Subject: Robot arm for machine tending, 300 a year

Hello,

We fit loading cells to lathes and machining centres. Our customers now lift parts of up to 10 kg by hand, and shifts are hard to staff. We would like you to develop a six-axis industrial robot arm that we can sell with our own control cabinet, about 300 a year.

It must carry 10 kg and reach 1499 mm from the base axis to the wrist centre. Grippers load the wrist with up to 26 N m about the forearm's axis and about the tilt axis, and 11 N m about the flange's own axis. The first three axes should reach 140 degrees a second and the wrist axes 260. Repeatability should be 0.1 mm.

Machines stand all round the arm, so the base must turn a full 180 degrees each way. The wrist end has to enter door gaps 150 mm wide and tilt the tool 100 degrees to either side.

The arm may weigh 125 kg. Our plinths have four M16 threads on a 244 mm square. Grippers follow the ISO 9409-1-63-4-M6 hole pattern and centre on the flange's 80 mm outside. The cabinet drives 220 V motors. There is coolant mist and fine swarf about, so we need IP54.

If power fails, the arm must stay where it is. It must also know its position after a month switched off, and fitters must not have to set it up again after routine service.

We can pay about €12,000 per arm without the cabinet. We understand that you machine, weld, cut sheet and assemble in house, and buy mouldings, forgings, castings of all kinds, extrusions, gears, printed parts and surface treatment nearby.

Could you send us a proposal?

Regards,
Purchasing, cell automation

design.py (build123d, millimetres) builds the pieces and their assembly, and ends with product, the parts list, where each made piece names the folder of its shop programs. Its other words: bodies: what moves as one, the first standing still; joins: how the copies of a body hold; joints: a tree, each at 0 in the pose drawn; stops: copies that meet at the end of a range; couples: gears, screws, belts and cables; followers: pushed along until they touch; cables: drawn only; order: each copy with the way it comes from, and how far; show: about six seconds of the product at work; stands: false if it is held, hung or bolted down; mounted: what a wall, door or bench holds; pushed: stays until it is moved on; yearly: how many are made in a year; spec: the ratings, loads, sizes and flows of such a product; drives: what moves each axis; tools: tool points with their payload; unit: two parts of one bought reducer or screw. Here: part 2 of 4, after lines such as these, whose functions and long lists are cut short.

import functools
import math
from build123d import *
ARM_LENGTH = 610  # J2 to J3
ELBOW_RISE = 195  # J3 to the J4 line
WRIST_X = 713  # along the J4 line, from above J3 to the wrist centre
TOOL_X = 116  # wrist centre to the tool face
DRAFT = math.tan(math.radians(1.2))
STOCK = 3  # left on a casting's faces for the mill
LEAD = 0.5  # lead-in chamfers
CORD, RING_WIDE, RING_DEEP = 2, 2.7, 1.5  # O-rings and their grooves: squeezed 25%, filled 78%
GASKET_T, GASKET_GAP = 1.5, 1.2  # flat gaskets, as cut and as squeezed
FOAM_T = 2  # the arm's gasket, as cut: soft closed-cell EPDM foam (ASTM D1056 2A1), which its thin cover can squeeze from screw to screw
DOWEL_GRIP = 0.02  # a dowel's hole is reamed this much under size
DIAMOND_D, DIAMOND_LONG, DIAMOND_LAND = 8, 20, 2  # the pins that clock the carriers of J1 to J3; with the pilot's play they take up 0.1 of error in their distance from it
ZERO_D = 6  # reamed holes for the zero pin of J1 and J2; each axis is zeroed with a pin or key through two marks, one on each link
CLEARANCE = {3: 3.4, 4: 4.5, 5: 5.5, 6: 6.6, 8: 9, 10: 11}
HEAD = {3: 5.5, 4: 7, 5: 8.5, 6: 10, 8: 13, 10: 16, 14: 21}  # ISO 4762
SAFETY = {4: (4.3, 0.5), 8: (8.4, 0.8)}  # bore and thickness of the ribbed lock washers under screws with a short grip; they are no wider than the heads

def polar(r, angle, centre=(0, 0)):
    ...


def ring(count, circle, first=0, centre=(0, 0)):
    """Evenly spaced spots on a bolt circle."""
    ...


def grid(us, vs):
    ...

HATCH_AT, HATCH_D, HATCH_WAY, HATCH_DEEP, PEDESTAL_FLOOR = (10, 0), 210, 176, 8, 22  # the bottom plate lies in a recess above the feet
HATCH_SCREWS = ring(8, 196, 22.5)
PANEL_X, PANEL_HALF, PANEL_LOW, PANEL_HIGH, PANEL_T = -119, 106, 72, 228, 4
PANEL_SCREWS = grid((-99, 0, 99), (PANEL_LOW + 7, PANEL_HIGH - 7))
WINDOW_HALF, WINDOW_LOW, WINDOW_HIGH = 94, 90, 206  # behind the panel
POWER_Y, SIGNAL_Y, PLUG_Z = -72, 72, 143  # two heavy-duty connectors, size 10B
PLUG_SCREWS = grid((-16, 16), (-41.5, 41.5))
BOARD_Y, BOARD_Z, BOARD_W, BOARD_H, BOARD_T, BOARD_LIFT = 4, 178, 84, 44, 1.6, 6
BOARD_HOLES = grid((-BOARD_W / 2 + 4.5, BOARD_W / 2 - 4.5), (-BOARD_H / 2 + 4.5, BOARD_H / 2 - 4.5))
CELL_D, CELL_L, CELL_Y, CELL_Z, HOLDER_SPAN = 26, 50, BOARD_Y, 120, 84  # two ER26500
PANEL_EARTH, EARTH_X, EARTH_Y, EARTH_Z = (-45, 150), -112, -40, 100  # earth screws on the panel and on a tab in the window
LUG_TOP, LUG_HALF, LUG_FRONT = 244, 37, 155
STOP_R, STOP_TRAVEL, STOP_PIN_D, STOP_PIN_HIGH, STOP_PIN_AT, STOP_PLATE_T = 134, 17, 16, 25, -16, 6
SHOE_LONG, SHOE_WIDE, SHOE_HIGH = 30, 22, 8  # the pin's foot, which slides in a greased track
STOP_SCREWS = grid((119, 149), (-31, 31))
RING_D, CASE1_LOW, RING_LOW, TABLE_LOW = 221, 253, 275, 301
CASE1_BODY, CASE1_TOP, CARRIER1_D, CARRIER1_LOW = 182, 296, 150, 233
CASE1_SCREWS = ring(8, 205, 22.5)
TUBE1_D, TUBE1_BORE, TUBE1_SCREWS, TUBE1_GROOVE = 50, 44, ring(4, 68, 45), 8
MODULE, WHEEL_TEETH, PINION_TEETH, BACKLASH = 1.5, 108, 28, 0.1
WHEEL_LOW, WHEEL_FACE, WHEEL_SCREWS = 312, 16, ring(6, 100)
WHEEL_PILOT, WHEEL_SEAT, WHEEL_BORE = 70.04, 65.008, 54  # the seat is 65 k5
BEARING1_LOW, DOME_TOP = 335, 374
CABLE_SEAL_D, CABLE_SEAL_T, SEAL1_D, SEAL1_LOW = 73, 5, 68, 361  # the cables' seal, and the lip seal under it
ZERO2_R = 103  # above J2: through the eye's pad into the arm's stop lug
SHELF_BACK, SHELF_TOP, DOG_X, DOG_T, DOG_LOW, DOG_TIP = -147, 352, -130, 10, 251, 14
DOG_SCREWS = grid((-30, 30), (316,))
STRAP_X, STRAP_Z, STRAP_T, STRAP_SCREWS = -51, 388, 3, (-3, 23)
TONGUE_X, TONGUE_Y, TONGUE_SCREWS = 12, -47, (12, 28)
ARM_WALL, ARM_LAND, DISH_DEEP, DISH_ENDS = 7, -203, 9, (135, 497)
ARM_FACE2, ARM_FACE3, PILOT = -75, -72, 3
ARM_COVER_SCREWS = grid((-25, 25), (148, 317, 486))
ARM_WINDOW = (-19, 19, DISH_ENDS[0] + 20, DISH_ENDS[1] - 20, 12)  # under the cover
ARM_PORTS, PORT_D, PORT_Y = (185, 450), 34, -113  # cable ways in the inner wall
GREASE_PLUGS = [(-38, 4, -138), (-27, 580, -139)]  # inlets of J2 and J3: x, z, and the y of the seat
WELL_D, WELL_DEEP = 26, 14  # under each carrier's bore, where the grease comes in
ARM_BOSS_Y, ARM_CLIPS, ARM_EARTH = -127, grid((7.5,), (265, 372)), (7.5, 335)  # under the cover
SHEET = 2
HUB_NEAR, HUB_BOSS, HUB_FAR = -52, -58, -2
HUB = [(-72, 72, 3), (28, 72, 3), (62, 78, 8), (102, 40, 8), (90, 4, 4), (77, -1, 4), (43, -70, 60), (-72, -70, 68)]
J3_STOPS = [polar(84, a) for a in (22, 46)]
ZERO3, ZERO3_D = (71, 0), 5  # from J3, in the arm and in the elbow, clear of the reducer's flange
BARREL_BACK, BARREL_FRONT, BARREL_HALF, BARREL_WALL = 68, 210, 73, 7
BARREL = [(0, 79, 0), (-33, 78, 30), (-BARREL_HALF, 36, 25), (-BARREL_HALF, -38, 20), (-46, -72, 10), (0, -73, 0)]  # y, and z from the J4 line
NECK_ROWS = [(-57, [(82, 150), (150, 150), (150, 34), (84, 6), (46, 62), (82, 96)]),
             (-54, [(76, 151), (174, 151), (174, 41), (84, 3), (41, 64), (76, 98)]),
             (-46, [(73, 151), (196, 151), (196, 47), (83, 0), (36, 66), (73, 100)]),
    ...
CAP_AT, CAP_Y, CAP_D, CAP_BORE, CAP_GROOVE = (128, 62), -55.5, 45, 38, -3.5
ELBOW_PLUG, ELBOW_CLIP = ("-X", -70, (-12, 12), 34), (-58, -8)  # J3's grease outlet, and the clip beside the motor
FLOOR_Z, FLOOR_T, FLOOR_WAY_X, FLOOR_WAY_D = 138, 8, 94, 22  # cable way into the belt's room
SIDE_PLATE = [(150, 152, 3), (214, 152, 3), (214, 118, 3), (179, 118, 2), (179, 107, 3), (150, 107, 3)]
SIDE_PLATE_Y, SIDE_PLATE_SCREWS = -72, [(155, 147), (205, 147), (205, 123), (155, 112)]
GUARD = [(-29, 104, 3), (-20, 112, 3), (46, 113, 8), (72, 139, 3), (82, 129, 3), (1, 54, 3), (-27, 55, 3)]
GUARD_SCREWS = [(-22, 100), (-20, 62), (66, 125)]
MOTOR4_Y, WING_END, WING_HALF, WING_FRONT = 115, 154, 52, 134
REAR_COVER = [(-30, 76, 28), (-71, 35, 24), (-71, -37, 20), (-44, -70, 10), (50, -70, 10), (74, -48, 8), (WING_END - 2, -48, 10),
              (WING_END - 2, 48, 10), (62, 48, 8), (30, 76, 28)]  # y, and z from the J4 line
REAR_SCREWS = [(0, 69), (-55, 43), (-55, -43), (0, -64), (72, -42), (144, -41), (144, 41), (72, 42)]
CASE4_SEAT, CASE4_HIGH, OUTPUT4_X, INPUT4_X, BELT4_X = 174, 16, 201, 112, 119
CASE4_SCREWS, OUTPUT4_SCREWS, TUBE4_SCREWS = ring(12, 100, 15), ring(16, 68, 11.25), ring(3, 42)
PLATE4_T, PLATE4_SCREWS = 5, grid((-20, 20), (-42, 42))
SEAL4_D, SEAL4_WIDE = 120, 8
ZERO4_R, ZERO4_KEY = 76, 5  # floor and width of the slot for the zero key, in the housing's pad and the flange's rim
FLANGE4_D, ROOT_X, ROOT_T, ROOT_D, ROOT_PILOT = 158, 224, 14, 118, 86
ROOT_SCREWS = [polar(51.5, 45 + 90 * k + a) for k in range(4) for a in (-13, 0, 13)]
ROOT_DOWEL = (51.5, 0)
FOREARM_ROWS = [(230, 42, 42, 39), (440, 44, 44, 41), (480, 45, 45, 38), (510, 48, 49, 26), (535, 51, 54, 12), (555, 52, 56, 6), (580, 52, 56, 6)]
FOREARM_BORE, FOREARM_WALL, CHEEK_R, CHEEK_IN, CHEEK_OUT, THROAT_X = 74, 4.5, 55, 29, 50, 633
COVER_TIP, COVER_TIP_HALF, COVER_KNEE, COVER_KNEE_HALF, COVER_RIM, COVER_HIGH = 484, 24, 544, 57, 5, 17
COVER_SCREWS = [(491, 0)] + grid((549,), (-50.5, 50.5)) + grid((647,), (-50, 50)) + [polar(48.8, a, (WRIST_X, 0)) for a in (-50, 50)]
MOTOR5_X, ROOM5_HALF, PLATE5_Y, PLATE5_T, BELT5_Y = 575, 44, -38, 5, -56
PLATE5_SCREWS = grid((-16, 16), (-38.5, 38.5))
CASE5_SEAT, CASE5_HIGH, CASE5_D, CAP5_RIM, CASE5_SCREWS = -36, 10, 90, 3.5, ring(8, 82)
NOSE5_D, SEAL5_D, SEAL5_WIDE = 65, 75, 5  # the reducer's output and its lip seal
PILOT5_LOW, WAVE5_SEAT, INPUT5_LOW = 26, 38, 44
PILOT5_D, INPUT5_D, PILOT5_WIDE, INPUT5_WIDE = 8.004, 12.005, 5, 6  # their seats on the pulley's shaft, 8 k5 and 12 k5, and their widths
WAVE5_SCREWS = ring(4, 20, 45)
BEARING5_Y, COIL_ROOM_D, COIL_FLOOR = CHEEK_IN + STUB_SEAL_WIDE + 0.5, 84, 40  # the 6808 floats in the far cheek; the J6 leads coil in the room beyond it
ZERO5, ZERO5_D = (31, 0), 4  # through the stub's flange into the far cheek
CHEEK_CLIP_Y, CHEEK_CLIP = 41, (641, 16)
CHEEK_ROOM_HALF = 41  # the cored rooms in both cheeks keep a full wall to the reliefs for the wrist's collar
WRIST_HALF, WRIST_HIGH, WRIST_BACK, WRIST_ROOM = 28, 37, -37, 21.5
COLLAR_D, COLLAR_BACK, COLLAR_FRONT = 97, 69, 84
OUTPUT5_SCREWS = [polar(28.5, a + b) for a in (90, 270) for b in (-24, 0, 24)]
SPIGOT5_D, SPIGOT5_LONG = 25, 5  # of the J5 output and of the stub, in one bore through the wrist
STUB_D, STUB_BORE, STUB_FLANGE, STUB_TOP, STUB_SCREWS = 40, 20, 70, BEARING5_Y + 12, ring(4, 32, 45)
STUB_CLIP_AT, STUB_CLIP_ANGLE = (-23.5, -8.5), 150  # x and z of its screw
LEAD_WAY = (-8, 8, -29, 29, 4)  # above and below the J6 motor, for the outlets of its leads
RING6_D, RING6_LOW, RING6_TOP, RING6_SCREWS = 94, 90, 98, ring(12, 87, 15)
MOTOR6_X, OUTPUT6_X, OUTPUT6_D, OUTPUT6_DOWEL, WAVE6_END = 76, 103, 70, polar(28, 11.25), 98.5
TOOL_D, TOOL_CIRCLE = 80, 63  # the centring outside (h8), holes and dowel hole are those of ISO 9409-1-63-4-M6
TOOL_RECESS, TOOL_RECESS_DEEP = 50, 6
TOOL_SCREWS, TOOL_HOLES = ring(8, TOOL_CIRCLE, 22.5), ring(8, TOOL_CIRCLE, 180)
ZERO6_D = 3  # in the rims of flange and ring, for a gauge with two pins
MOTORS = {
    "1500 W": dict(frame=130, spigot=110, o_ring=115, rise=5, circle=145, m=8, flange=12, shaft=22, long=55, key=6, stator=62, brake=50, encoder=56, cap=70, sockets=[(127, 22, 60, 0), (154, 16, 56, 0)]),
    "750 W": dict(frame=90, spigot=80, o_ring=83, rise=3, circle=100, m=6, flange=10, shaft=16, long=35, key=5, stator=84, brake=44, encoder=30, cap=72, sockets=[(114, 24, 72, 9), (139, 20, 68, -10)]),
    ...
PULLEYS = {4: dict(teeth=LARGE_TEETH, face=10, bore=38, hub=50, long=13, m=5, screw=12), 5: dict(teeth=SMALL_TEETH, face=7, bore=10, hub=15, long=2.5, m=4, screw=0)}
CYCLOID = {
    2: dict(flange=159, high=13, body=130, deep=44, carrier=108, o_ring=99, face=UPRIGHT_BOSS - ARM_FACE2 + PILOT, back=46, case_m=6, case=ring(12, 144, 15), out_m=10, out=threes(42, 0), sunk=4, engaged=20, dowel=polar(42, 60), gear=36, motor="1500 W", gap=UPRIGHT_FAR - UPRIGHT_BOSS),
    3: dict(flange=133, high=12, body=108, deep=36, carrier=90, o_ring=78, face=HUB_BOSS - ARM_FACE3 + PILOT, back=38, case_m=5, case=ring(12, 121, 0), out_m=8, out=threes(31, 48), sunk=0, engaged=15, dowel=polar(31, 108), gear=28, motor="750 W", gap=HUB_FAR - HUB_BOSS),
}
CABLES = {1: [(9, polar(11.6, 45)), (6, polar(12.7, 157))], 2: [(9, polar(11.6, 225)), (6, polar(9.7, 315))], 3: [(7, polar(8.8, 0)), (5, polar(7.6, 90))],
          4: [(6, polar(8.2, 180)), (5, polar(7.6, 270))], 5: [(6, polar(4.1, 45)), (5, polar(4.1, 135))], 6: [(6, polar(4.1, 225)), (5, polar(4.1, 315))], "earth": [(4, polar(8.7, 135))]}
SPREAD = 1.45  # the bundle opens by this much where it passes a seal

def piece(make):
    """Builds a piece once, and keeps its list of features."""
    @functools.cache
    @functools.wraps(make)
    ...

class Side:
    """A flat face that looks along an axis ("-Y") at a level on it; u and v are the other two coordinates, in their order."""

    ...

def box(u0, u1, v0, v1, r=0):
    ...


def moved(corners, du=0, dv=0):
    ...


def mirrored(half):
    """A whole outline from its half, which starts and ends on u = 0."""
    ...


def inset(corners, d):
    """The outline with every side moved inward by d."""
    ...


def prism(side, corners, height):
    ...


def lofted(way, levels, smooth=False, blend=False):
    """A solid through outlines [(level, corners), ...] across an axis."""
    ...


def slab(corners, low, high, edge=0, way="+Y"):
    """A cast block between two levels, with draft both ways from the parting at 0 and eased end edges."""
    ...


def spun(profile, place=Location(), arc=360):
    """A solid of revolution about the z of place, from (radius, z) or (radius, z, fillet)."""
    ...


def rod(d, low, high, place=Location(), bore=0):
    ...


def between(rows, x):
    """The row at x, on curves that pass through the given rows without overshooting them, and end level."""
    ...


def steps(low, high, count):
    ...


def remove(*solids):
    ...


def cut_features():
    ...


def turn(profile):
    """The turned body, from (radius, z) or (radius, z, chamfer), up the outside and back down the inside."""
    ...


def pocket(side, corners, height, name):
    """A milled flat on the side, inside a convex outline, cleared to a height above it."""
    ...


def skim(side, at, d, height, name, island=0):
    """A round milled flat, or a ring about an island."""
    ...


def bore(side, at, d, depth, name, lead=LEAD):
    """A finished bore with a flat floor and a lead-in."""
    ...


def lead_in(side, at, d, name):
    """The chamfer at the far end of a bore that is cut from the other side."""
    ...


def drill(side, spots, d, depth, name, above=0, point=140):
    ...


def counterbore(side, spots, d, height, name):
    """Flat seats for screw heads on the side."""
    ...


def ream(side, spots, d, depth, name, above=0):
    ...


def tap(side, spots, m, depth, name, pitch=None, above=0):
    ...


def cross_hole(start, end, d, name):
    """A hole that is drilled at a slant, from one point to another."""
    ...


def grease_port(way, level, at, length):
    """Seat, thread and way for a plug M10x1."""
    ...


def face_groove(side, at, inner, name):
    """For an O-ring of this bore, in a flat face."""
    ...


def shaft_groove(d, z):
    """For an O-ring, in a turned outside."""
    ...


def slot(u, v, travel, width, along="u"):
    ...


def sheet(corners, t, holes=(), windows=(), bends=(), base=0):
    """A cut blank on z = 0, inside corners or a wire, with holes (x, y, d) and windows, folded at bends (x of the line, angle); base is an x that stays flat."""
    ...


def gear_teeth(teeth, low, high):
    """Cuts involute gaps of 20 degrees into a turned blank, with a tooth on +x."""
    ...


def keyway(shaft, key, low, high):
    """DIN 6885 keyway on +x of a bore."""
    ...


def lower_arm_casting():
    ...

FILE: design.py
@piece
def make_lower_arm():
    body, room = lower_arm_casting()
    land = Side("-Y", ARM_LAND)
    with BuildPart() as part:
        add(body)
        remove(*room.solids())
        for z, face, unit, d, (plug_x, plug_z, plug_y) in zip((0, ARM_LENGTH), (ARM_FACE2, ARM_FACE3), CYCLOID.values(), (164, 138), GREASE_PLUGS):
            floor = Side("+Y", face - PILOT)
            skim(Side("+Y", face), (0, z), d, 26, "joint face")
            bore(Side("+Y", face), (0, z), unit["carrier"] + 0.04, PILOT, "carrier pilot")
            tap(floor, moved(unit["out"], 0, z), unit["out_m"], unit["engaged"] + 2.5, "carrier screws")
            ream(floor, moved([unit["dowel"]], 0, z), DIAMOND_D - DOWEL_GRIP, DIAMOND_LONG / 2, "carrier dowel")
            face_groove(floor, (0, z), unit["o_ring"], "O-ring under the carrier")
            # the grease goes from the plug, under the O-ring, to a well that opens into the carrier's bore
            skim(Side("-Y", plug_y), (plug_x, plug_z), 14, 16, "grease plug seat")
            tap(Side("-Y", plug_y), [(plug_x, plug_z)], 10, 10, "grease plug", pitch=1)
            drill(Side("-Y", plug_y), [(plug_x, plug_z)], 7, floor.level - plug_y - 16, "grease way", point=118)
            bore(floor, (0, z), WELL_D, WELL_DEEP, "grease well", 0)
            cross_hole(floor.point(0, z, -1), floor.point(plug_x, plug_z, -20), 5, "grease way")
        for z in ARM_PORTS:
            skim(Side("+Y", PORT_Y), (0, z), PORT_D + 12, 5, "grommet seat")
            bore(Side("+Y", PORT_Y), (0, z), PORT_D, 10, "cable way")
        ream(Side("+Y", -52), [(0, ZERO2_R)], ZERO_D, 12, "zero pin hole of J2", 1.5)
        ream(Side("+Y", ARM_FACE3 - 3), moved([ZERO3], 0, ARM_LENGTH), ZERO3_D, 19, "zero pin hole of J3", 1)
        pocket(land, box(-44, 44, 112, 510, 11), 4, "land for the cover")
        tap(land, ARM_COVER_SCREWS, 4, 9.5, "cover screws")
        for at in (*ARM_CLIPS, ARM_EARTH):
            skim(Side("-Y", ARM_BOSS_Y), at, 22, 3, "seat of a clip or the earth lug")
        tap(Side("-Y", ARM_BOSS_Y), [*ARM_CLIPS, ARM_EARTH], 4, 9.5, "clip and earth screws")
        cut_features()
    return part.part


@functools.cache
def elbow_housing_casting():
    axis4, near = Side("+X").at(0, ELBOW_RISE), Side("-Y")
    with BuildPart() as body:
        add(prism(Side("+X", 55), moved(mirrored(BARREL), 0, ELBOW_RISE), BARREL_FRONT - 60))
        add(spun([(0, 190), (68, 190), (80, 202), (80, 220), (0, 220)], axis4))
        add(slab(box(55, WING_FRONT + STOCK + 2, ELBOW_RISE - WING_HALF - 2, ELBOW_RISE + WING_HALF + 2, 4), 30, WING_END, 4))
        add(slab([(148, 154, 4), (220, 154, 4), (220, 116, 4), (181, 116, 3), (181, 105, 4), (148, 105, 4)], SIDE_PLATE_Y - STOCK, -25, 1))
        add(slab(box(196, 220, ELBOW_RISE - 9, ELBOW_RISE + 9, 3), -84, -60, 2))  # zero mark of J4
        add(slab(box(74, 132, 265, ELBOW_RISE + 87, 2), -17, 17, 1))  # top pad
        flank = lambda x, y, low: (x, [(-40, low, 0), (-55, low, 0), (-57.5, low + 20, 70), (y, ELBOW_RISE - 36, 0), (-40, ELBOW_RISE - 36, 0)])
        add(lofted("+X", [flank(77, -66, 112), flank(88, -72, 98), flank(160, -72, 106)]))  # the barrel runs into the neck
        add(slab(box(BARREL_BACK - STOCK - 3, 300, -100, 400), -170, 170), mode=Mode.INTERSECT)
        add(lofted("+Y", [(y, [(x, z, r) for (x, z), r in zip(corners, (2, 2, 3, 4, 3, 16))]) for y, corners in NECK_ROWS]))
        add(slab(box(0, BARREL_FRONT + STOCK + 2, -100, 400), -170, 170), mode=Mode.INTERSECT)
        add(slab(HUB, HUB_NEAR, HUB_FAR + STOCK))
        add(spun([(0, 30), (68, 30), (67, -HUB_BOSS + STOCK), (0, -HUB_BOSS + STOCK)], near.at()))
        add([spun([(0, 30), (16, 30), (13, -HUB_BOSS + STOCK), (0, -HUB_BOSS + STOCK)], near.at(*at)) for at in J3_STOPS])
        add(slab(box(62, 80, -9, 9, 3), HUB_BOSS - STOCK, -30))  # zero mark of J3
    with BuildPart() as room:
        neck = lambda rear, front, low, rise: [(rear, 152, 4), (152, 152, 4), (154, 126, 4), (front, 122, 4), (front, low, 4), (94, rise, 4), (rear - 2, rise + 34, 4)]
        add(lofted("+Y", [(-48, neck(92, 166, 20, -12)), (-38, neck(91, 188, 24, -16)), (-24, neck(90, 202, 26, -20)), (-3, neck(76, 202, 26, -20))]))  # open below
        add(lofted("+Y", [(-6, neck(78, 200, 62, 58)), (12, neck(78, 200, 72, 60)), (42, neck(78, 200, 100, 74))]))
        remove(rod(130, 60, 210, axis4))  # a floor keeps fingers from the belt
        add(rod(FLOOR_WAY_D, 115, 145, Pos(FLOOR_WAY_X, 0, 0)))  # cable way through it
        web = lambda rear, front: [(86, 136, 3), (194, 136, 3), (194, front, 3), (86, rear, 3)]
        add(lofted("+Y", [(38, web(75, 99)), (50, web(78, 103)), (72, web(107, 124))]))  # the web under the wing is hollow
        chamber = moved(inset(mirrored([*BARREL[:3], (-BARREL_HALF, -35, 12), (0, -35, 0)]), BARREL_WALL), 0, ELBOW_RISE)
        add([prism(Side("+X", 84), chamber, 72), prism(Side("+X", CASE4_SEAT + STOCK), chamber, 21)])  # behind and before the reducer's seat
        add(prism(Side("+X", 84), box(20, MOTOR4_Y + 31, ELBOW_RISE - 45, ELBOW_RISE + 45, 8), 32))
        add(spun([(0, 40), (58, 40), (58, 160, 4), (41, 160), (41, CASE4_SEAT + STOCK), (54, CASE4_SEAT + STOCK), (54, 235), (0, 235)], axis4))
        add(prism(Side("+X", 40), box(20, MOTOR4_Y + 31, ELBOW_RISE - 34, ELBOW_RISE + 34, 20), WING_FRONT - 48))
        add(prism(Side("+Y", -8), box(74, 100, 10, 27, 3), 30))  # window in the far wall
        add(prism(Side("+X", 30), box(12, 38, 80, 106, 10), 60))  # way in for the harness
        add(spun([(71, 47), (60, 17), (60, -8), (95, -8), (95, 47)], near.at() * Rot(0, 0, 200), 140))  # the hub narrows toward the motor
        add(prism(Side("+X", 195), [(-12, 68, 5), (-12, 100, 5), (38, 100, 5), (4, 68, 5)], 40))  # hand hole behind the guard
        add(spun([(0, -20), (37, -20), (37, 20), (51, 20), (51, 80), (0, 80)], near.at()))
    return body.part, room.part


@piece
def make_elbow_housing():
    body, room = elbow_housing_casting()
    unit, motor, axis4 = CYCLOID[3], MOTORS["750 W"], (0, ELBOW_RISE)
    boss, far, front, back = Side("-Y", HUB_BOSS), Side("+Y", HUB_FAR), Side("+X", BARREL_FRONT), Side("-X", BARREL_BACK)
    with BuildPart() as part:
        add(body)
        remove(room)
        skim(boss, (0, 0), 200, 5, "face for the J3 reducer")
        bore(boss, (0, 0), unit["body"] + 0.04, unit["back"] + 2, "J3 reducer bore")
        bore(Side("-Y", HUB_BOSS + unit["back"] + 2), (0, 0), motor["spigot"] + 0.04, unit["gap"] - unit["back"] + 2, "J3 motor pilot")
        tap(boss, unit["case"], 5, 12, "J3 case screws")
        tap(boss, J3_STOPS, 14, 23, "J3 stops")
        ream(boss, [ZERO3], ZERO3_D, 10, "zero pin hole of J3")
        skim(Side("-Y", CAP_Y), CAP_AT, CAP_D + 1, 4, "seat of the cap")
        bore(Side("-Y", CAP_Y), CAP_AT, CAP_BORE, 16, "bore for the cap")
        counterbore(Side("-Y", CAP_Y + 1.2), [polar(CAP_D / 2 + 1, 180, CAP_AT)], 6, 4, "notch for prying the cap out")
        pocket(Side("-Y", SIDE_PLATE_Y), box(143, 224, 100, 157, 5), 5, "seat of the side plate")
        drill(Side("-Y", SIDE_PLATE_Y), [(168, 127)], 18, 32, "way for the user's leads")
        tap(Side("-Y", SIDE_PLATE_Y), SIDE_PLATE_SCREWS, 4, 8, "side plate screws")
        pocket(Side("-Y", -ZERO4_R), slot(BARREL_FRONT + 2, ELBOW_RISE, 8, ZERO4_KEY), 9, "slot for the zero key")
        pocket(far, box(-84, 49, -84, 49, 7), 16, "J3 motor face")
        lead_in(far, (0, 0), motor["spigot"] + 0.04, "J3 motor pilot")
        face_groove(far, (0, 0), motor["o_ring"], "O-ring under the J3 motor")
        tap(far, ring(4, motor["circle"], 45), 6, 12, "J3 motor screws")
        tap(far, [ELBOW_CLIP], 4, 7.5, "cable clip")
        pocket(front, box(-94, 98, 36, 286, 11), 9, "front face")
        bore(front, axis4, SEAL4_D, SEAL4_WIDE, "seat of the J4 seal")
        bore(Side("+X", BARREL_FRONT - SEAL4_WIDE), axis4, SEAL4_D - 6, BARREL_FRONT - SEAL4_WIDE - CASE4_SEAT, "room for the J4 reducer", 0)
        bore(Side("+X", CASE4_SEAT), axis4, 88.04, 16, "J4 reducer pilot")
        tap(Side("+X", CASE4_SEAT), moved(CASE4_SCREWS, *axis4), 5, 10.5, "J4 case screws")
        tap(front, GUARD_SCREWS, 4, 9.5, "guard screws")
        wing = Side("+X", WING_FRONT)
        pocket(wing, box(MOTOR4_Y - 34, WING_END + 12, ELBOW_RISE - 53, ELBOW_RISE + 62, 9), 90, "J4 motor face")
        bore(wing, (MOTOR4_Y, ELBOW_RISE), 54, 10, "way for the motor pulley", 0)
        drill(wing, ring(4, MOTORS["400 W"]["circle"], 45, (MOTOR4_Y, ELBOW_RISE)), 9, 2, "room for the tips of the motor screws")
        tap(wing, moved(PLATE4_SCREWS, MOTOR4_Y, ELBOW_RISE), 5, 11.5, "J4 motor plate screws")
        pocket(back, box(-86, WING_END + 12, ELBOW_RISE - 76, ELBOW_RISE + 98, 11), 14, "rear face")
        tap(back, moved(REAR_SCREWS, *axis4), 4, 9, "rear cover screws")
        grease_port(*ELBOW_PLUG)
        cut_features()
    return part.part


def cover_outline(tip=0):
    """The fork's side and its cover; tip shortens the rear end."""
    half = [(COVER_TIP + tip, COVER_TIP_HALF, 14), (COVER_KNEE + tip / 3, COVER_KNEE_HALF, 34), (WRIST_X + CHEEK_R, CHEEK_R - 1, CHEEK_R - 0.5)]
    return [(x, -z, r) for x, z, r in half] + half[::-1]


@functools.cache
def forearm_casting():
    along, wrist = Side("+X").at(), Pos(WRIST_X, 0, 0)

    def section(x):
        _, b, h, r = between(FOREARM_ROWS, x)
        return x, mirrored([(0, h + b * DRAFT, 0), (b, h, r), (b, -h, r), (0, -h - b * DRAFT, 0)])

    def hollow(x):
        _, b, h, r = between(FOREARM_ROWS, x)
        b, h = min(b - FOREARM_WALL, CHEEK_OUT - 11.5), h - FOREARM_WALL  # the cover's first screw keeps its depth
        return x, box(-b, b, -h, h, min(r - FOREARM_WALL, b - 2))

    with BuildPart() as ribs:
        add(spun([(0, ROOT_X + 5), (ROOT_D / 2 - 0.5, ROOT_X + 5), (ROOT_D / 2 - 0.5, ROOT_X + ROOT_T), (41, 318), (0, 318)], along))
        remove(*[prism(Side("+X", ROOT_X), [(s * 16, t * 17, 3), (s * 70, t * 15, 0), (s * 70, t * 70, 0), (s * 16, t * 70, 0)], 120) for s in (-1, 1) for t in (-1, 1)])
    with BuildPart() as body:
        add(lofted("+X", [section(x) for x in steps(FOREARM_ROWS[0][0], 560, 22)], smooth=True))
        add(spun([(0, ROOT_X - PILOT - STOCK - 1), (ROOT_D / 2 + 1, ROOT_X - PILOT - STOCK + 1), (ROOT_D / 2, ROOT_X + ROOT_T), (0, ROOT_X + ROOT_T)], along))
        add(ribs.part)
        add(slab(inset(cover_outline(), -1.3), -CHEEK_OUT - STOCK, CHEEK_OUT + STOCK))
    with BuildPart() as room:
        add(rod(FOREARM_BORE, 190, 540, along))
        add(lofted("+X", [hollow(x) for x in (300, 370, 440, 460, 480, 495, 510, 522)]))
        add(prism(Side("+Y", PLATE5_Y + 10), [(508, -14, 6), (552, -ROOM5_HALF, 12), (THROAT_X - 7, -ROOM5_HALF, 6), (THROAT_X - 7, ROOM5_HALF, 6), (552, ROOM5_HALF, 12), (508, 14, 6)], 100))  # room for the J5 motor
        add(lofted("+X", [(x, box(-24, far, -half, half, r)) for x, far, half, r in ((515, 30, 45, 10), (535, 35, 49.5, 8), (555, 37, 51.5, 6), (THROAT_X - 11, 37, 51.5, 6))]))  # thins its roof and floor
        add(prism(Side("-Y", 0), box(535, THROAT_X - 9, -32, 32, 6), 72))
        coil = COIL_ROOM_D / 2 - STOCK
        add(spun([(0, -65), (42, -65), (42, CASE5_SEAT - STOCK), (31, CASE5_SEAT - STOCK), (31, 0), (23, 0), (23, COIL_FLOOR + STOCK), (coil, COIL_FLOOR + STOCK), (coil, 65), (0, 65)], Side("+Y").at(WRIST_X)))
        add([prism(Side("+Y", 37), box(600, WRIST_X - 34, -CHEEK_ROOM_HALF, CHEEK_ROOM_HALF, 8), 35),
             prism(Side("+Y", COIL_FLOOR + STOCK), box(660, WRIST_X + 4, -CHEEK_ROOM_HALF, CHEEK_ROOM_HALF, 8), 29)])  # room for the slack of the J6 leads
        remove(spun([(0, -8), (7, -8), (5.5, 2), (0, 2)], Side("+Y", CHEEK_CLIP_Y).at(*CHEEK_CLIP)))
        add(prism(Side("-Y", -37), box(600, WRIST_X - 51, -CHEEK_ROOM_HALF, CHEEK_ROOM_HALF, 8), 34))  # lightens the near cheek
        add(prism(Side("+Z", -75), box(THROAT_X, 800, -CHEEK_IN + 2, CHEEK_IN - 2, 10), 150))
        add([spun([(0, COLLAR_BACK - 4), (COLLAR_D / 2 + 1.5, COLLAR_BACK - 2, 1), (COLLAR_D / 2 + 1.5, 100), (0, 100)], wrist * Rot(0, a, 0) * along) & Solid.make_box(300, 200, 150, Plane((550, -100, -75)))
             for a in (-116, 116)])  # reliefs for the wrist's collar
    return body.part, room.part


@piece
def make_forearm():
    body, room = forearm_casting()
    root, near, far, wrist = Side("-X", ROOT_X), Side("-Y", -CHEEK_OUT), Side("+Y", CHEEK_OUT), (WRIST_X, 0)
    with BuildPart() as part:
        add(body)
        remove(room)
        skim(Side("-X", ROOT_X - PILOT), (0, 0), 130, 6, "end of the pilot")
        skim(root, (0, 0), 134, PILOT + 1, "root face", island=ROOT_PILOT - 0.1)
        drill(root, ROOT_SCREWS, CLEARANCE[5], ROOT_T + 0.5, "root screws")
        drill(root, [ROOT_DOWEL], 5.1, 9, "root dowel")
        for side in (near, far):
            pocket(side, box(COVER_TIP - 24, WRIST_X + 66, -66, 66, 11), 5, "land for the cover")
            tap(side, COVER_SCREWS, 4, 8.2, "cover screws")
        for side in (Side("+Z", -1), Side("-Z", 1)):
            pocket(side, box(THROAT_X + 12, WRIST_X + 70, -CHEEK_IN, CHEEK_IN, 11), CHEEK_R + 6, "inside of the fork")
        seat, ledge = Side("-Y", CASE5_SEAT), Side("-Y", PLATE5_Y)
        bore(near, wrist, CASE5_D + 0.04, CHEEK_OUT + CASE5_SEAT, "seat of the J5 reducer")
        bore(seat, wrist, SEAL5_D, SEAL5_WIDE, "seat of the J5 seal")
        bore(Side("-Y", CASE5_SEAT + SEAL5_WIDE), wrist, NOSE5_D + 3, 5, "way for the output", 0)
        bore(Side("-Y", CHEEK_IN - 3), wrist, 52.02, COIL_FLOOR - CHEEK_IN + 4, "seat of the 6808 bearing", 0)  # in line with the reducer's; the outer ring slides in it
        tap(seat, moved(CASE5_SCREWS, *wrist), 3, 8.5, "J5 case screws")
        pocket(ledge, box(MOTOR5_X - 36, MOTOR5_X + 36, -45, 45, 6), CHEEK_OUT + PLATE5_Y, "seat of the J5 motor plate")
        tap(ledge, moved(PLATE5_SCREWS, MOTOR5_X), 4, 9, "J5 motor plate screws")
        bore(far, wrist, COIL_ROOM_D, CHEEK_OUT - COIL_FLOOR, "room for the coil of the J6 leads", 0)
        lead_in(Side("+Y", COIL_FLOOR), wrist, 52.02, "seat of the 6808 bearing")
        ream(Side("+Y", COIL_FLOOR), moved([ZERO5], *wrist), ZERO5_D, 6, "zero pin hole of J5")
        counterbore(Side("+Y", CHEEK_CLIP_Y), [CHEEK_CLIP], 14, 3, "seat of the cable clip")
        tap(Side("+Y", CHEEK_CLIP_Y), [CHEEK_CLIP], 4, 7.5, "cable clip")
        cut_features()
    return part.part


@functools.cache
def forearm_cover_casting():
    """Its land is on y = 0, its crown toward -y, and x runs from the wrist centre."""
    level = lambda y, d, tip: (-y, moved(inset(cover_outline(tip), d), -WRIST_X))
    crown = [(COVER_HIGH, 23, 26), (16.4, 18, 22), (14.6, 13, 16), (11.6, 8, 10), (7.8, 3.5, 4), (4.6, 0.8, 1), (2.5, 0.12, 0)]  # height, inset, shorter at the tip
    body = lofted("+Y", [level(*row) for row in crown], smooth=True).fuse(lofted("+Y", [level(*crown[-1]), level(1 - STOCK, 0, 0)]))
    room = lofted("+Y", [level(COVER_HIGH - 3.5, 22, 30), level(11.3, 14.5, 22), level(8, 9.8, 17), level(4, 8.2, 16), level(-STOCK, 7.8, 15)])
    bosses = [rod(10.4, -STOCK, COVER_HIGH, Side("-Y").at(x - WRIST_X, z)) for x, z in COVER_SCREWS[1:]]
    return body, room.cut(*bosses)


@piece
def make_forearm_cover():
    body, room = forearm_cover_casting()
    spots = moved(COVER_SCREWS, -WRIST_X)
    with BuildPart() as part:
        add(body)
        remove(room)
        pocket(Side("+Y", 0), box(COVER_TIP - WRIST_X - 12, 66, -66, 66, 11), 4, "land")
        counterbore(Side("-Y", -COVER_RIM), spots, 8, 8, "screw seats")
        drill(Side("-Y", -COVER_RIM), spots, CLEARANCE[4], COVER_RIM + 1, "screw holes")
        cut_features()
    return part.part

@functools.cache
def wrist_body_casting():
    with BuildPart() as body:
        add(spun([(0, 30), (32, 30), (36, 56, 25), (47, COLLAR_BACK + 1), (0, COLLAR_BACK + 1)], Side("+X").at()))  # the neck flares to the collar
        add(prism(Side("+Y", 1.5 - WRIST_HALF), box(0, 90, -60, 60), 2 * WRIST_HALF - 3), mode=Mode.INTERSECT)
        add(slab([(WRIST_BACK, -WRIST_HIGH, 26), (COLLAR_BACK + 4, -WRIST_HIGH, 3), (COLLAR_BACK + 4, WRIST_HIGH, 3), (WRIST_BACK, WRIST_HIGH, 26)], 0.7 - WRIST_HALF, WRIST_HALF - 0.7, 2))
        add(spun([(0, -WRIST_HALF - 2), (34, -WRIST_HALF - 2), (34.2, 0), (34, WRIST_HALF + 2), (0, WRIST_HALF + 2)], Side("+Y").at()))
        add(spun([(0, COLLAR_BACK - 3), (COLLAR_D / 2, COLLAR_BACK, 2), (COLLAR_D / 2, COLLAR_FRONT + 6), (0, COLLAR_FRONT + 6)], Side("+X").at()))
        add(slab(box(-60, COLLAR_FRONT + STOCK, -70, 70), -70, 70), mode=Mode.INTERSECT)
    with BuildPart() as room:
        add(prism(Side("+X", WRIST_BACK + 7), box(-WRIST_ROOM, WRIST_ROOM, -WRIST_ROOM, WRIST_ROOM, 3), 135))
        add(prism(Side("+X", -12), box(-14, WRIST_ROOM, 6 - WRIST_HIGH, WRIST_HIGH - 6, 4), 66))
        add(prism(Side("+X", -20), box(*LEAD_WAY), 118))
        add(rod(SPIGOT5_D - 2 * STOCK, 0, 48, Side("+Y").at()))
    return body.part, room.part


@piece
def make_wrist_body():
    body, room = wrist_body_casting()
    near, far, front = Side("-Y", -WRIST_HALF), Side("+Y", WRIST_HALF), Side("+X", COLLAR_FRONT)
    with BuildPart() as part:
        add(body)
        remove(room)
        for side in (near, far):
            skim(side, (0, 0), 80, 4, "side face")
        bore(near, (0, 0), SPIGOT5_D + 0.04, 2 * WRIST_HALF + 1, "pilot for the J5 output and the stub")
        lead_in(far, (0, 0), SPIGOT5_D + 0.04, "pilot for the stub")
        tap(near, OUTPUT5_SCREWS, 4, 10, "J5 output screws")
        tap(far, STUB_SCREWS, 3, 8, "stub screws")
        skim(front, (0, 0), 108, 5, "front face")
        bore(front, (0, 0), 66.04, COLLAR_FRONT - MOTOR6_X + 1, "J6 reducer pilot")
        tap(front, RING6_SCREWS, 3, 7.5, "J6 ring screws")
        cut_features()
    return part.part


# ================================================================ turned pieces: z along their joint's axis
# The seal tracks of the J4 flange and the J5 stub are hard anodised, 0.03 thick, and stay free of paint; their other faces are masked for it. The sizes here are those before it.
@piece
def make_j1_ring():
    high, step = TABLE_LOW - RING_LOW, CASE1_TOP - RING_LOW + 1
    with BuildPart() as part:
        turn([(RING_D / 2, 0, 0.3), (RING_D / 2, high, 0.3), (87.94, high), (87.94, high + PILOT, LEAD), (84, high + PILOT, LEAD), (84, step), (CASE1_BODY / 2 + 0.02, step), (CASE1_BODY / 2 + 0.02, 0, 1)])
        drill(Side("+Z", high), CASE1_SCREWS, CLEARANCE[8], high + 1, "screw holes")
        cut_features()
    return part.part


@piece
def make_j1_cable_tube():
    high = DOME_TOP - CABLE_SEAL_T - 1 - CARRIER1_LOW
    with BuildPart() as part:
        turn([(40, -5, LEAD), (40, 0, LEAD), (TUBE1_D / 2, 0), (TUBE1_D / 2, high, 1), (TUBE1_BORE / 2, high, 1), (TUBE1_BORE / 2, -5, 1.5)])
        shaft_groove(TUBE1_D, TUBE1_GROOVE)
        drill(Side("-Z", -5), TUBE1_SCREWS, CLEARANCE[5], 6, "screw holes")
        cut_features()
    return part.part


@piece
def make_centre_gear():
    tip, seat = MODULE * (WHEEL_TEETH / 2 + 1), BEARING1_LOW - WHEEL_LOW
    with BuildPart() as part:
        turn([(tip, 0, LEAD), (tip, WHEEL_FACE, LEAD), (35, WHEEL_FACE), (35, seat), (WHEEL_SEAT / 2, seat), (WHEEL_SEAT / 2, seat + 10, 1),
              (WHEEL_BORE / 2, seat + 10, LEAD), (WHEEL_BORE / 2, PILOT + 0.5), (WHEEL_PILOT / 2, PILOT + 0.5), (WHEEL_PILOT / 2, 0, LEAD)])
        gear_teeth(WHEEL_TEETH, 0, WHEEL_FACE)
        counterbore(Side("+Z", WHEEL_FACE - 6), WHEEL_SCREWS, 10, 6, "screw seats")
        drill(Side("+Z", WHEEL_FACE - 6), WHEEL_SCREWS, CLEARANCE[5], WHEEL_FACE - 5.5, "screw holes", point=180)
        cut_features()
    return part.part


PINION_LOW, PINION_LONG, PINION_SCREW = WHEEL_LOW - 1, 70, 55


@piece
def make_j1_pinion():
    tip, motor = MODULE * (PINION_TEETH / 2 + 1), MOTORS["1500 W"]
    with BuildPart() as part:
        turn([(tip, 0, LEAD), (tip, WHEEL_FACE + 2, LEAD), (18.5, WHEEL_FACE + 2), (18.5, PINION_LONG, LEAD), (motor["shaft"] / 2 + 0.01, PINION_LONG, LEAD), (motor["shaft"] / 2 + 0.01, 0, LEAD)])
        gear_teeth(PINION_TEETH, 0, WHEEL_FACE + 2)
        keyway(motor["shaft"], motor["key"], 0, PINION_LONG)
        tap(Side("+X", 18.5), [(0, PINION_SCREW)], 5, 9, "set screw")
        cut_features()
    return part.part


@piece
def make_stop_pin():
    with BuildPart() as part:
        turn([(0, 0), (SHOE_LONG / 2, 0, LEAD), (SHOE_LONG / 2, SHOE_HIGH, LEAD), (STOP_PIN_D / 2, SHOE_HIGH), (STOP_PIN_D / 2, STOP_PIN_HIGH, 1), (0, STOP_PIN_HIGH)])
        for x in (SHOE_WIDE / 2, -SHOE_WIDE / 2 - 16):
            pocket(Side("-Z", SHOE_HIGH + 1), box(x, x + 16, -19, 19, 7), SHOE_HIGH + 2, "flat of the shoe")
        cut_features()
    return part.part


@piece
def make_elbow_cap():
    with BuildPart() as part:
        turn([(CAP_BORE / 2 - 0.05, -8, LEAD), (CAP_BORE / 2 - 0.05, 0), (CAP_D / 2, 0), (CAP_D / 2, 2.5, LEAD), (0, 2.5), (0, -1), (15, -1), (15, -8)])
        shaft_groove(CAP_BORE - 0.1, CAP_GROOVE)  # the O-ring alone holds the cap
    return part.part


FLANGE4_HUB, TUBE4_SEAT, TUBE4_D = 95, ROOT_X - PILOT - 0.5, 27


@piece
def make_j4_flange():
    """z = 0 is the face that bears on the reducer."""
    back, front, floor = BARREL_FRONT + 1 - OUTPUT4_X, ROOT_X - OUTPUT4_X, TUBE4_SEAT - OUTPUT4_X
    with BuildPart() as part:
        turn([(FLANGE4_HUB / 2, -2, 1), (FLANGE4_HUB / 2, back), (FLANGE4_D / 2, back, LEAD), (FLANGE4_D / 2, back + 6, 1), (ROOT_D / 2 + 3, front), (ROOT_PILOT / 2, front, LEAD),
              (ROOT_PILOT / 2, floor), (TUBE4_D / 2 + 0.05, floor, LEAD), (TUBE4_D / 2 + 0.05, 0, LEAD), (43.02, 0), (43.02, -2, LEAD)])
        counterbore(Side("+Z", 10), OUTPUT4_SCREWS, 8, floor - 10, "screw seats")
        drill(Side("+Z", 10), OUTPUT4_SCREWS, CLEARANCE[4], 11, "screw holes")
        tap(Side("+Z", front), ROOT_SCREWS, 5, front - back + 1.6, "root screws")
        ream(Side("+Z", front), [ROOT_DOWEL], 5 - DOWEL_GRIP, 8, "root dowel")
        tap(Side("+Z", floor), TUBE4_SCREWS, 3, 8, "cable tube screws")
        pocket(Side("+Z", back - 1), slot(-ZERO4_R - 6.5, 0, 4, ZERO4_KEY), 10, "notch for the zero key")
        cut_features()
    return part.part


@piece
def make_j4_cable_tube():
    low = INPUT4_X - 4 - TUBE4_SEAT
    with BuildPart() as part:
        turn([(TUBE4_D / 2, low, LEAD), (TUBE4_D / 2, 0), (25, 0, LEAD), (25, 3, LEAD), (11, 3, 1), (11, low, 1)])
        drill(Side("+Z", 3), TUBE4_SCREWS, CLEARANCE[3], 4, "screw holes")
        cut_features()
    return part.part


CAP5_LOW, FLAT5 = CASE5_HIGH - CASE5_SEAT, 4.5


@piece
def make_j5_bearing_cap():
    low = INPUT5_LOW - CAP5_LOW
    with BuildPart() as part:
        turn([(16, low, LEAD), (16, 0), (CASE5_D / 2 - 0.02, 0, LEAD), (CASE5_D / 2 - 0.02, CAP5_RIM, LEAD), (22, CAP5_RIM), (22, low + 7, LEAD), (10.5, low + 7), (10.5, low + 6), (11.995, low + 6), (11.995, low, LEAD)])
        drill(Side("+Z", CAP5_RIM), CASE5_SCREWS, CLEARANCE[3], 5, "screw holes")
        cut_features()
    return part.part


@piece
def make_j5_pulley_shaft():
    """Runs in two bearings, on ground seats; z = 0 is the face that the wave generator is screwed to."""
    tip, seat, end = PILOT5_LOW - WAVE5_SEAT, INPUT5_LOW - WAVE5_SEAT, PULLEYS[5]["face"] / 2 - BELT5_Y - WAVE5_SEAT
    with BuildPart() as part:
        turn([(0, tip), (PILOT5_D / 2, tip, 0.3), (PILOT5_D / 2, tip + PILOT5_WIDE), (4.99, tip + PILOT5_WIDE, 0.3), (4.99, 0), (13, 0, 0.3), (13, seat - 1, 0.3), (7.5, seat - 1), (7.5, seat),
              (INPUT5_D / 2, seat), (INPUT5_D / 2, seat + INPUT5_WIDE - 0.2, 0.3), (4.99, seat + INPUT5_WIDE - 0.2), (4.99, end, LEAD), (0, end)])
        for corners in (box(FLAT5, FLAT5 + 12, -8, 8, 5), box(-8, 8, -FLAT5 - 12, -FLAT5, 5)):
            pocket(Side("+Z", end - 6.5), corners, 7.5, "flat for a set screw")
        tap(Side("+Z", seat - 1), WAVE5_SCREWS, 3, seat, "wave generator screws")
        cut_features()
    return part.part


STUB_SCREW_Y = STUB_TOP - 3


@piece
def make_j5_stub():
    """z = 0 is the face that bears on the wrist. The seal's track is thinner than the bearing's seat, so that the bearing passes without scoring it."""
    track, seat, top = BEARING5_Y - WRIST_HALF - 0.5, BEARING5_Y + 7 - WRIST_HALF, STUB_TOP - WRIST_HALF
    with BuildPart() as part:
        turn([(SPIGOT5_D / 2 + 0.01, -SPIGOT5_LONG, LEAD), (SPIGOT5_D / 2 + 0.01, 0), (STUB_D / 2 - 0.03, 0, 1), (STUB_D / 2 - 0.03, track), (STUB_D / 2 + 0.004, track + 0.5),
              (STUB_D / 2 + 0.004, seat), (21.5, seat), (21.5, seat + 0.5), (STUB_FLANGE / 2, seat + 0.5, 0.3), (STUB_FLANGE / 2, top, LEAD), (STUB_BORE / 2, top, 2), (STUB_BORE / 2, -SPIGOT5_LONG, 1)])
        counterbore(Side("+Z", STUB_SCREW_Y - WRIST_HALF), STUB_SCREWS, 6, 3, "screw seats")
        drill(Side("+Z", STUB_SCREW_Y - WRIST_HALF), STUB_SCREWS, CLEARANCE[3], STUB_SCREW_Y - WRIST_HALF + 0.5, "screw holes")
        ream(Side("+Z", top), [ZERO5], ZERO5_D, 5.5, "zero pin hole of J5")
        tap(Side("+Z", top), [(STUB_CLIP_AT[0], -STUB_CLIP_AT[1])], 4, 6, "cable clip")
        cut_features()
    return part.part


@piece
def make_j6_ring():
    high = RING6_TOP - RING6_LOW
    with BuildPart() as part:
        turn([(RING6_D / 2, 0, 0.3), (RING6_D / 2, high, LEAD), (40, high, 0.3), (40, high - 5), (OUTPUT6_D / 2 + 0.5, high - 5), (OUTPUT6_D / 2 + 0.5, 0, LEAD)])
        drill(Side("+Z", high), RING6_SCREWS, CLEARANCE[3], high + 1, "screw holes")
        drill(Side("-X", -RING6_D / 2), [(0, high / 2)], ZERO6_D, 2.5, "zero mark of J6", point=118)
        cut_features()
    return part.part


@piece
def make_tool_flange():
    """z = 0 is the face that bears on the reducer."""
    face = Side("+Z", TOOL_X - OUTPUT6_X)
    with BuildPart() as part:
        rim, floor = TOOL_D / 2 - 0.01, face.level - TOOL_RECESS_DEEP
        turn([(rim, -2, LEAD), (rim, face.level, 1), (TOOL_RECESS / 2, face.level, LEAD), (TOOL_RECESS / 2, floor), (0, floor), (0, 0),
              (OUTPUT6_D / 2 + 0.02, 0), (OUTPUT6_D / 2 + 0.02, -2, LEAD)])
        counterbore(Side("+Z", 8), TOOL_SCREWS, 6, face.level - 8, "screw seats")
        drill(Side("+Z", 8), TOOL_SCREWS, CLEARANCE[3], 9, "screw holes")
        ream(face, TOOL_HOLES[:1], 6, 8, "tool dowel")
        tap(face, TOOL_HOLES[1:], 6, 9, "tool screws")
        ream(Side("-Z"), [OUTPUT6_DOWEL], 3 - DOWEL_GRIP, 5, "output dowel")
        drill(Side("-X", -TOOL_D / 2), [(0, 3)], ZERO6_D, 2.5, "zero mark of J6", point=118)
        cut_features()
    return part.part


# ================================================================ sheet pieces, flat on z = 0
def holes(spots, m):
    return [(u, v, CLEARANCE[m]) for u, v in spots]


def cable_holes(names):
    return [(SPREAD * u, SPREAD * v, d) for name in names for d, (u, v) in CABLES[name]]


def notched(x0, x1, half, notches):
    """One edge of a strip with notches for cable ties, from x0 to x1 at y = half."""
    way, depth = math.copysign(1, x1 - x0), math.copysign(2, half)
    cuts = [c for x in sorted(notches, reverse=way < 0) for c in ((x - 3 * way, half, 0), (x - 2 * way, half - depth, 0), (x + 2 * way, half - depth, 0), (x + 3 * way, half, 0))]
    return [(x0, half, 2), *cuts, (x1, half, 2)]


PANEL, PLUG_WINDOW = box(-PANEL_HALF, PANEL_HALF, PANEL_LOW, PANEL_HIGH, 5), box(-18, 18, -33, 33, 3)
HOLDER_SCREWS = grid((CELL_Y - HOLDER_SPAN / 2, CELL_Y + HOLDER_SPAN / 2), (CELL_Z,))
STANDOFFS = moved(BOARD_HOLES, BOARD_Y, BOARD_Z)
CONNECTOR_SCREWS = moved(PLUG_SCREWS, POWER_Y, PLUG_Z) + moved(PLUG_SCREWS, SIGNAL_Y, PLUG_Z)


@piece
def make_connector_panel():
    inside = Side("+Z", PANEL_T)
    with BuildPart() as part:
        sheet(PANEL, PANEL_T, holes(PANEL_SCREWS, 5), [moved(PLUG_WINDOW, y, PLUG_Z) for y in (POWER_Y, SIGNAL_Y)])
        tap(inside, CONNECTOR_SCREWS + HOLDER_SCREWS + [PANEL_EARTH], 4, PANEL_T + 1.5, "connector, holder and earth screws")
        drill(inside, STANDOFFS, 4.2, PANEL_T + 1, "standoffs")
        cut_features()
    return part.part


@piece
def make_panel_gasket():
    with BuildPart() as part:
        sheet(PANEL, GASKET_T, holes(PANEL_SCREWS, 5), [box(-WINDOW_HALF, WINDOW_HALF, WINDOW_LOW, WINDOW_HIGH, 8)])
    return part.part


@piece
def make_bottom_plate():
    with BuildPart() as part:
        sheet(Wire.make_circle(HATCH_D / 2), SHEET, holes(HATCH_SCREWS, 4))
    return part.part


@piece
def make_bottom_gasket():
    with BuildPart() as part:
        sheet(Wire.make_circle(HATCH_D / 2), GASKET_T, [(0, 0, HATCH_WAY + 2), *holes(HATCH_SCREWS, 4)])
    return part.part


@piece
def make_j1_cable_seal():
    """Closes the J1 tube from above, with a hole for each cable; the cables are drawn through before their contacts are crimped."""
    with BuildPart() as part:
        sheet(Wire.make_circle(CABLE_SEAL_D / 2 + 0.8), CABLE_SEAL_T, cable_holes(CABLES))
    return part.part


HOLDER_T, HOLDER_HIGH, HOLDER_HALF = 1.5, CELL_D + 2, CELL_D + 1


@piece
def make_battery_holder():
    allowance = math.pi / 2 * 1.38 * HOLDER_T
    first = HOLDER_HALF - HOLDER_T + allowance / 2
    second = first + allowance + HOLDER_HIGH - 3 * HOLDER_T
    hole = second + allowance / 2 + HOLDER_SPAN / 2 - HOLDER_HALF - 2 * HOLDER_T
    with BuildPart() as part:
        sheet(box(-hole - 7, hole + 7, -16, 16, 3), HOLDER_T, holes(grid((-hole, hole), (0,)), 4), bends=[(-second, -90), (-first, 90), (first, 90), (second, -90)])
    return part.part


@piece
def make_battery_pad():
    with BuildPart() as part:
        sheet(box(-24, 24, -15, 15, 2), 3)
    return part.part


@piece
def make_stop_plate():
    """Keeps the stop pin's shoe in its track; its slot is longer than the pin's travel."""
    with BuildPart() as part:
        sheet(box(112.5 - STOP_R, LUG_FRONT - STOP_R, -LUG_HALF, LUG_HALF, 3), STOP_PLATE_T, holes(moved(STOP_SCREWS, -STOP_R), 5), [slot(0, 0, STOP_TRAVEL + 0.5, STOP_PIN_D + 0.5, "v")])
    return part.part


@piece
def make_stop_dog():
    z = DOG_SCREWS[0][1]
    with BuildPart() as part:
        sheet(mirrored([(0, DOG_LOW, 0), (DOG_TIP / 2, DOG_LOW, 2), (DOG_TIP / 2, 263, 5), (24, z - 12, 5), (43, z - 12, 3), (43, z + 12, 3), (0, z + 12, 0)]), DOG_T, holes(DOG_SCREWS, 8))
    return part.part


@piece
def make_long_cable_strap():
    """x runs toward the lower arm."""
    ties = (38, 84)
    with BuildPart() as part:
        sheet(notched(-34, 114, -17, ties) + notched(114, -34, 17, ties), STRAP_T, holes([(-y, 0) for y in STRAP_SCREWS], 8), bends=[(17, -18)])
    return part.part


@piece
def make_short_cable_strap():
    """x runs toward the lower arm."""
    far = TONGUE_SCREWS[1] - TONGUE_X + 7
    with BuildPart() as part:
        sheet(notched(-7, 50, -10, (37,)) + notched(50, 7, 10, (37,)) + [(7, far, 2), (-7, far, 2)], STRAP_T, holes([(0, x - TONGUE_X) for x in TONGUE_SCREWS], 4), bends=[(23, -26)])
    return part.part


@piece
def make_arm_cover():
    """x runs along the arm; a tongue at each end takes cable ties."""
    low, high = DISH_ENDS[0] + 3, DISH_ENDS[1] - 3
    edge = lambda s: notched(low - 38, low - 1, 20 * s, (low - 30, low - 19))[:-1] + [(low - 1, 20 * s, 1), (low + 2, 31 * s, 2), (high - 2, 31 * s, 2), (high + 1, 20 * s, 1)] + notched(high, high + 38, 20 * s, (high + 19, high + 30))[1:]
    with BuildPart() as part:
        sheet(edge(-1) + edge(1)[::-1], SHEET, holes([(z, x) for x, z in ARM_COVER_SCREWS], 4), bends=[(low - 7, 25), (high + 7, 14)], base=ARM_LENGTH / 2)
    return part.part


@piece
def make_arm_gasket():
    """x runs along the arm."""
    with BuildPart() as part:
        sheet(box(DISH_ENDS[0] + 5, DISH_ENDS[1] - 5, -30, 30, 2), FOAM_T, holes([(z, x) for x, z in ARM_COVER_SCREWS], 4), [[(z, x, r) for x, z, r in box(*ARM_WINDOW)]])
    return part.part


@piece
def make_side_plate():
    with BuildPart() as part:
        sheet(SIDE_PLATE, SHEET, holes(SIDE_PLATE_SCREWS, 4))
    return part.part


@piece
def make_elbow_guard():
    with BuildPart() as part:
        sheet(GUARD, SHEET, holes(GUARD_SCREWS, 4))
    return part.part


REAR_T = 3


@piece
def make_rear_cover():
    with BuildPart() as part:
        sheet(inset(REAR_COVER, 0.5), REAR_T, holes(REAR_SCREWS, 4))
    return part.part


@piece
def make_rear_gasket():
    window = [(-26, 60, 20), (-58, 22, 20), (-58, -22, 20), (-26, -58, 20), (30, -58, 20), (54, -34, 8), (MOTOR4_Y + 31, -34, 20), (MOTOR4_Y + 31, 34, 20), (54, 34, 8), (30, 60, 20)]
    with BuildPart() as part:
        sheet(inset(REAR_COVER, -1), GASKET_T, holes(REAR_SCREWS, 4), [window])
    return part.part


def motor_plate(t, half, screws, m):
    """Carries a motor of frame 60; its slots let the belt be tightened."""
    motor = MOTORS["400 W"]
    with BuildPart() as part:
        sheet(box(-32, 32, -half, half, 6), t, [(0, 0, motor["spigot"] + 0.3)], [slot(u, v, 2, CLEARANCE[m]) for u, v in screws])
        tap(Side("+Z", t), ring(4, motor["circle"], 45), motor["m"], t + 1.5, "motor screws")
        cut_features()
    return part.part


@piece
def make_j4_motor_plate():
    return motor_plate(PLATE4_T, 50, PLATE4_SCREWS, 5)


@piece
def make_j5_motor_plate():
    return motor_plate(PLATE5_T, 44.5, PLATE5_SCREWS, 4)


@piece
def make_battery_board():
    with BuildPart() as part:
        sheet(box(-BOARD_W / 2, BOARD_W / 2, -BOARD_H / 2, BOARD_H / 2), BOARD_T, [(u, v, 3.2) for u, v in BOARD_HOLES])
    return part.part


# ================================================================ bought parts, to their catalogue sizes
SOCKET = {3: 2.5, 4: 3, 5: 4, 6: 5, 8: 6, 10: 8, 14: 12}


def hexagon(across, low, high):
    return prism(Side("+Z", low), [(*p, 0) for p in ring(6, across / math.cos(math.pi / 6))], high - low)


def rods(spots, d, low, high):
    return [rod(d, low, high, Pos(u, v, 0)) for u, v in spots]


def revolved(profile, *cuts):
    with BuildPart() as part:
        add(spun(profile))
        if cuts:
            remove(*cuts)
    return part.part


@functools.cache
def screw(m, length):
    """ISO 4762"""
    r, tip = HEAD[m] / 2, m * 0.08
    return revolved([(0, -length), (m / 2 - tip, -length), (m / 2, tip - length), (m / 2, 0), (r, 0), (r, m * 0.9), (r - m * 0.09, m), (0, m)], hexagon(SOCKET[m], m * 0.45, m))


@functools.cache
def set_screw(m, length):
    """ISO 4026"""
    return revolved([(0, -length), (m * 0.38, -length), (m / 2, m * 0.12 - length), (m / 2, 0), (0, 0)], hexagon(m / 2, -2, 0))


@functools.cache
def washer(m):
    """ISO 7089"""
    inner, outer, t = {4: (4.3, 9, 0.8), 5: (5.3, 10, 1)}[m]
    return rod(outer, 0, t, bore=inner)


@functools.cache
def lock_washer():
    """DIN 6798 A 4.3, pressed flat; its teeth are left off."""
    return rod(8, 0, LOCK_T, bore=4.3)


@functools.cache
def safety_washer(m):
    """A ribbed conical washer, pressed flat; its ribs are left off."""
    inner, t = SAFETY[m]
    return rod(HEAD[m], 0, t, bore=inner)


@functools.cache
def dowel(d, length):
    """ISO 2338"""
    return spun([(0, 0), (d / 2 - 0.6, 0), (d / 2, 0.6), (d / 2, length - 0.6), (d / 2 - 0.6, length), (0, length)])


@functools.cache
def diamond_pin():
    """Its shank is pressed in below z = 0. Its head, g6, is relieved to two lands on the y axis, so that it clocks a part and leaves the centring to the pilot, which lies along x."""
    half, shank, head, slope = DIAMOND_LONG / 2, DIAMOND_D / 2, DIAMOND_D / 2 - 0.005, math.tan(math.radians(30))
    waist = (DIAMOND_LAND + slope * math.sqrt(DIAMOND_D ** 2 - DIAMOND_LAND ** 2)) / 2
    with BuildPart() as part:
        add(spun([(0, -half), (shank - LEAD, -half), (shank, LEAD - half), (shank, -1), (shank - LEAD, -1), (shank - LEAD, 0), (head, 0), (head, half - 2), (head - 0.7, half), (0, half)]))
        for s in (-1, 1):
            remove(prism(Side("+Z"), [(0, waist / slope, 0), (s * waist, 0, 0), (0, -waist / slope, 0), (s * 2 * DIAMOND_D, 0, 0)], half))
    return part.part


def bearing_ring(inner, outer, width, which):
    split = inner + (outer - inner) * 0.32
    return rod(split, 0, width, bore=inner) if which == "inner" else rod(outer, 0, width, bore=split + 0.1)


def floating_ring(inner, outer, width, which):
    """Of a bearing whose outer ring slides in its seat and is held by the balls alone; their row is one rib on the inner ring."""
    row = lambda play: rod(outer - (outer - inner) * 0.32 + play, width * 0.35 - play, width * 0.65 + play, bore=inner + 1)
    plain = bearing_ring(inner, outer, width, which)
    return plain + row(0) if which == "inner" else plain - row(0.03)


def lip_seal(shaft, outer, width):
    """DIN 3760 A: its rubber shell is 0.2 over the bore."""
    a, b = shaft / 2, outer / 2 + 0.1
    return spun([(a + 0.6, width), (b, width), (b, 0), (b - 1.5, 0), (b - 1.5, width - 1.5), (a + 2, width - 1.5), (a + 1.6, 0.8), (a + 0.6, 0.8), (a - 0.15, 1.8)])


def o_ring(inner):
    return Solid.make_torus((inner + CORD) / 2, CORD / 2)


def ring_groove(r, z):
    """In an outside of radius r, going up."""
    return [(r, z - RING_WIDE / 2), (r - RING_DEEP, z - RING_WIDE / 2), (r - RING_DEEP, z + RING_WIDE / 2), (r, z + RING_WIDE / 2)]


def keyed_bore(motor, low, high):
    return [rod(motor["shaft"] + 0.02, low, high), prism(Side("+Z", low), box(0, motor["shaft"] / 2 + motor["key"] * 0.45, -motor["key"] / 2, motor["key"] / 2), high - low)]
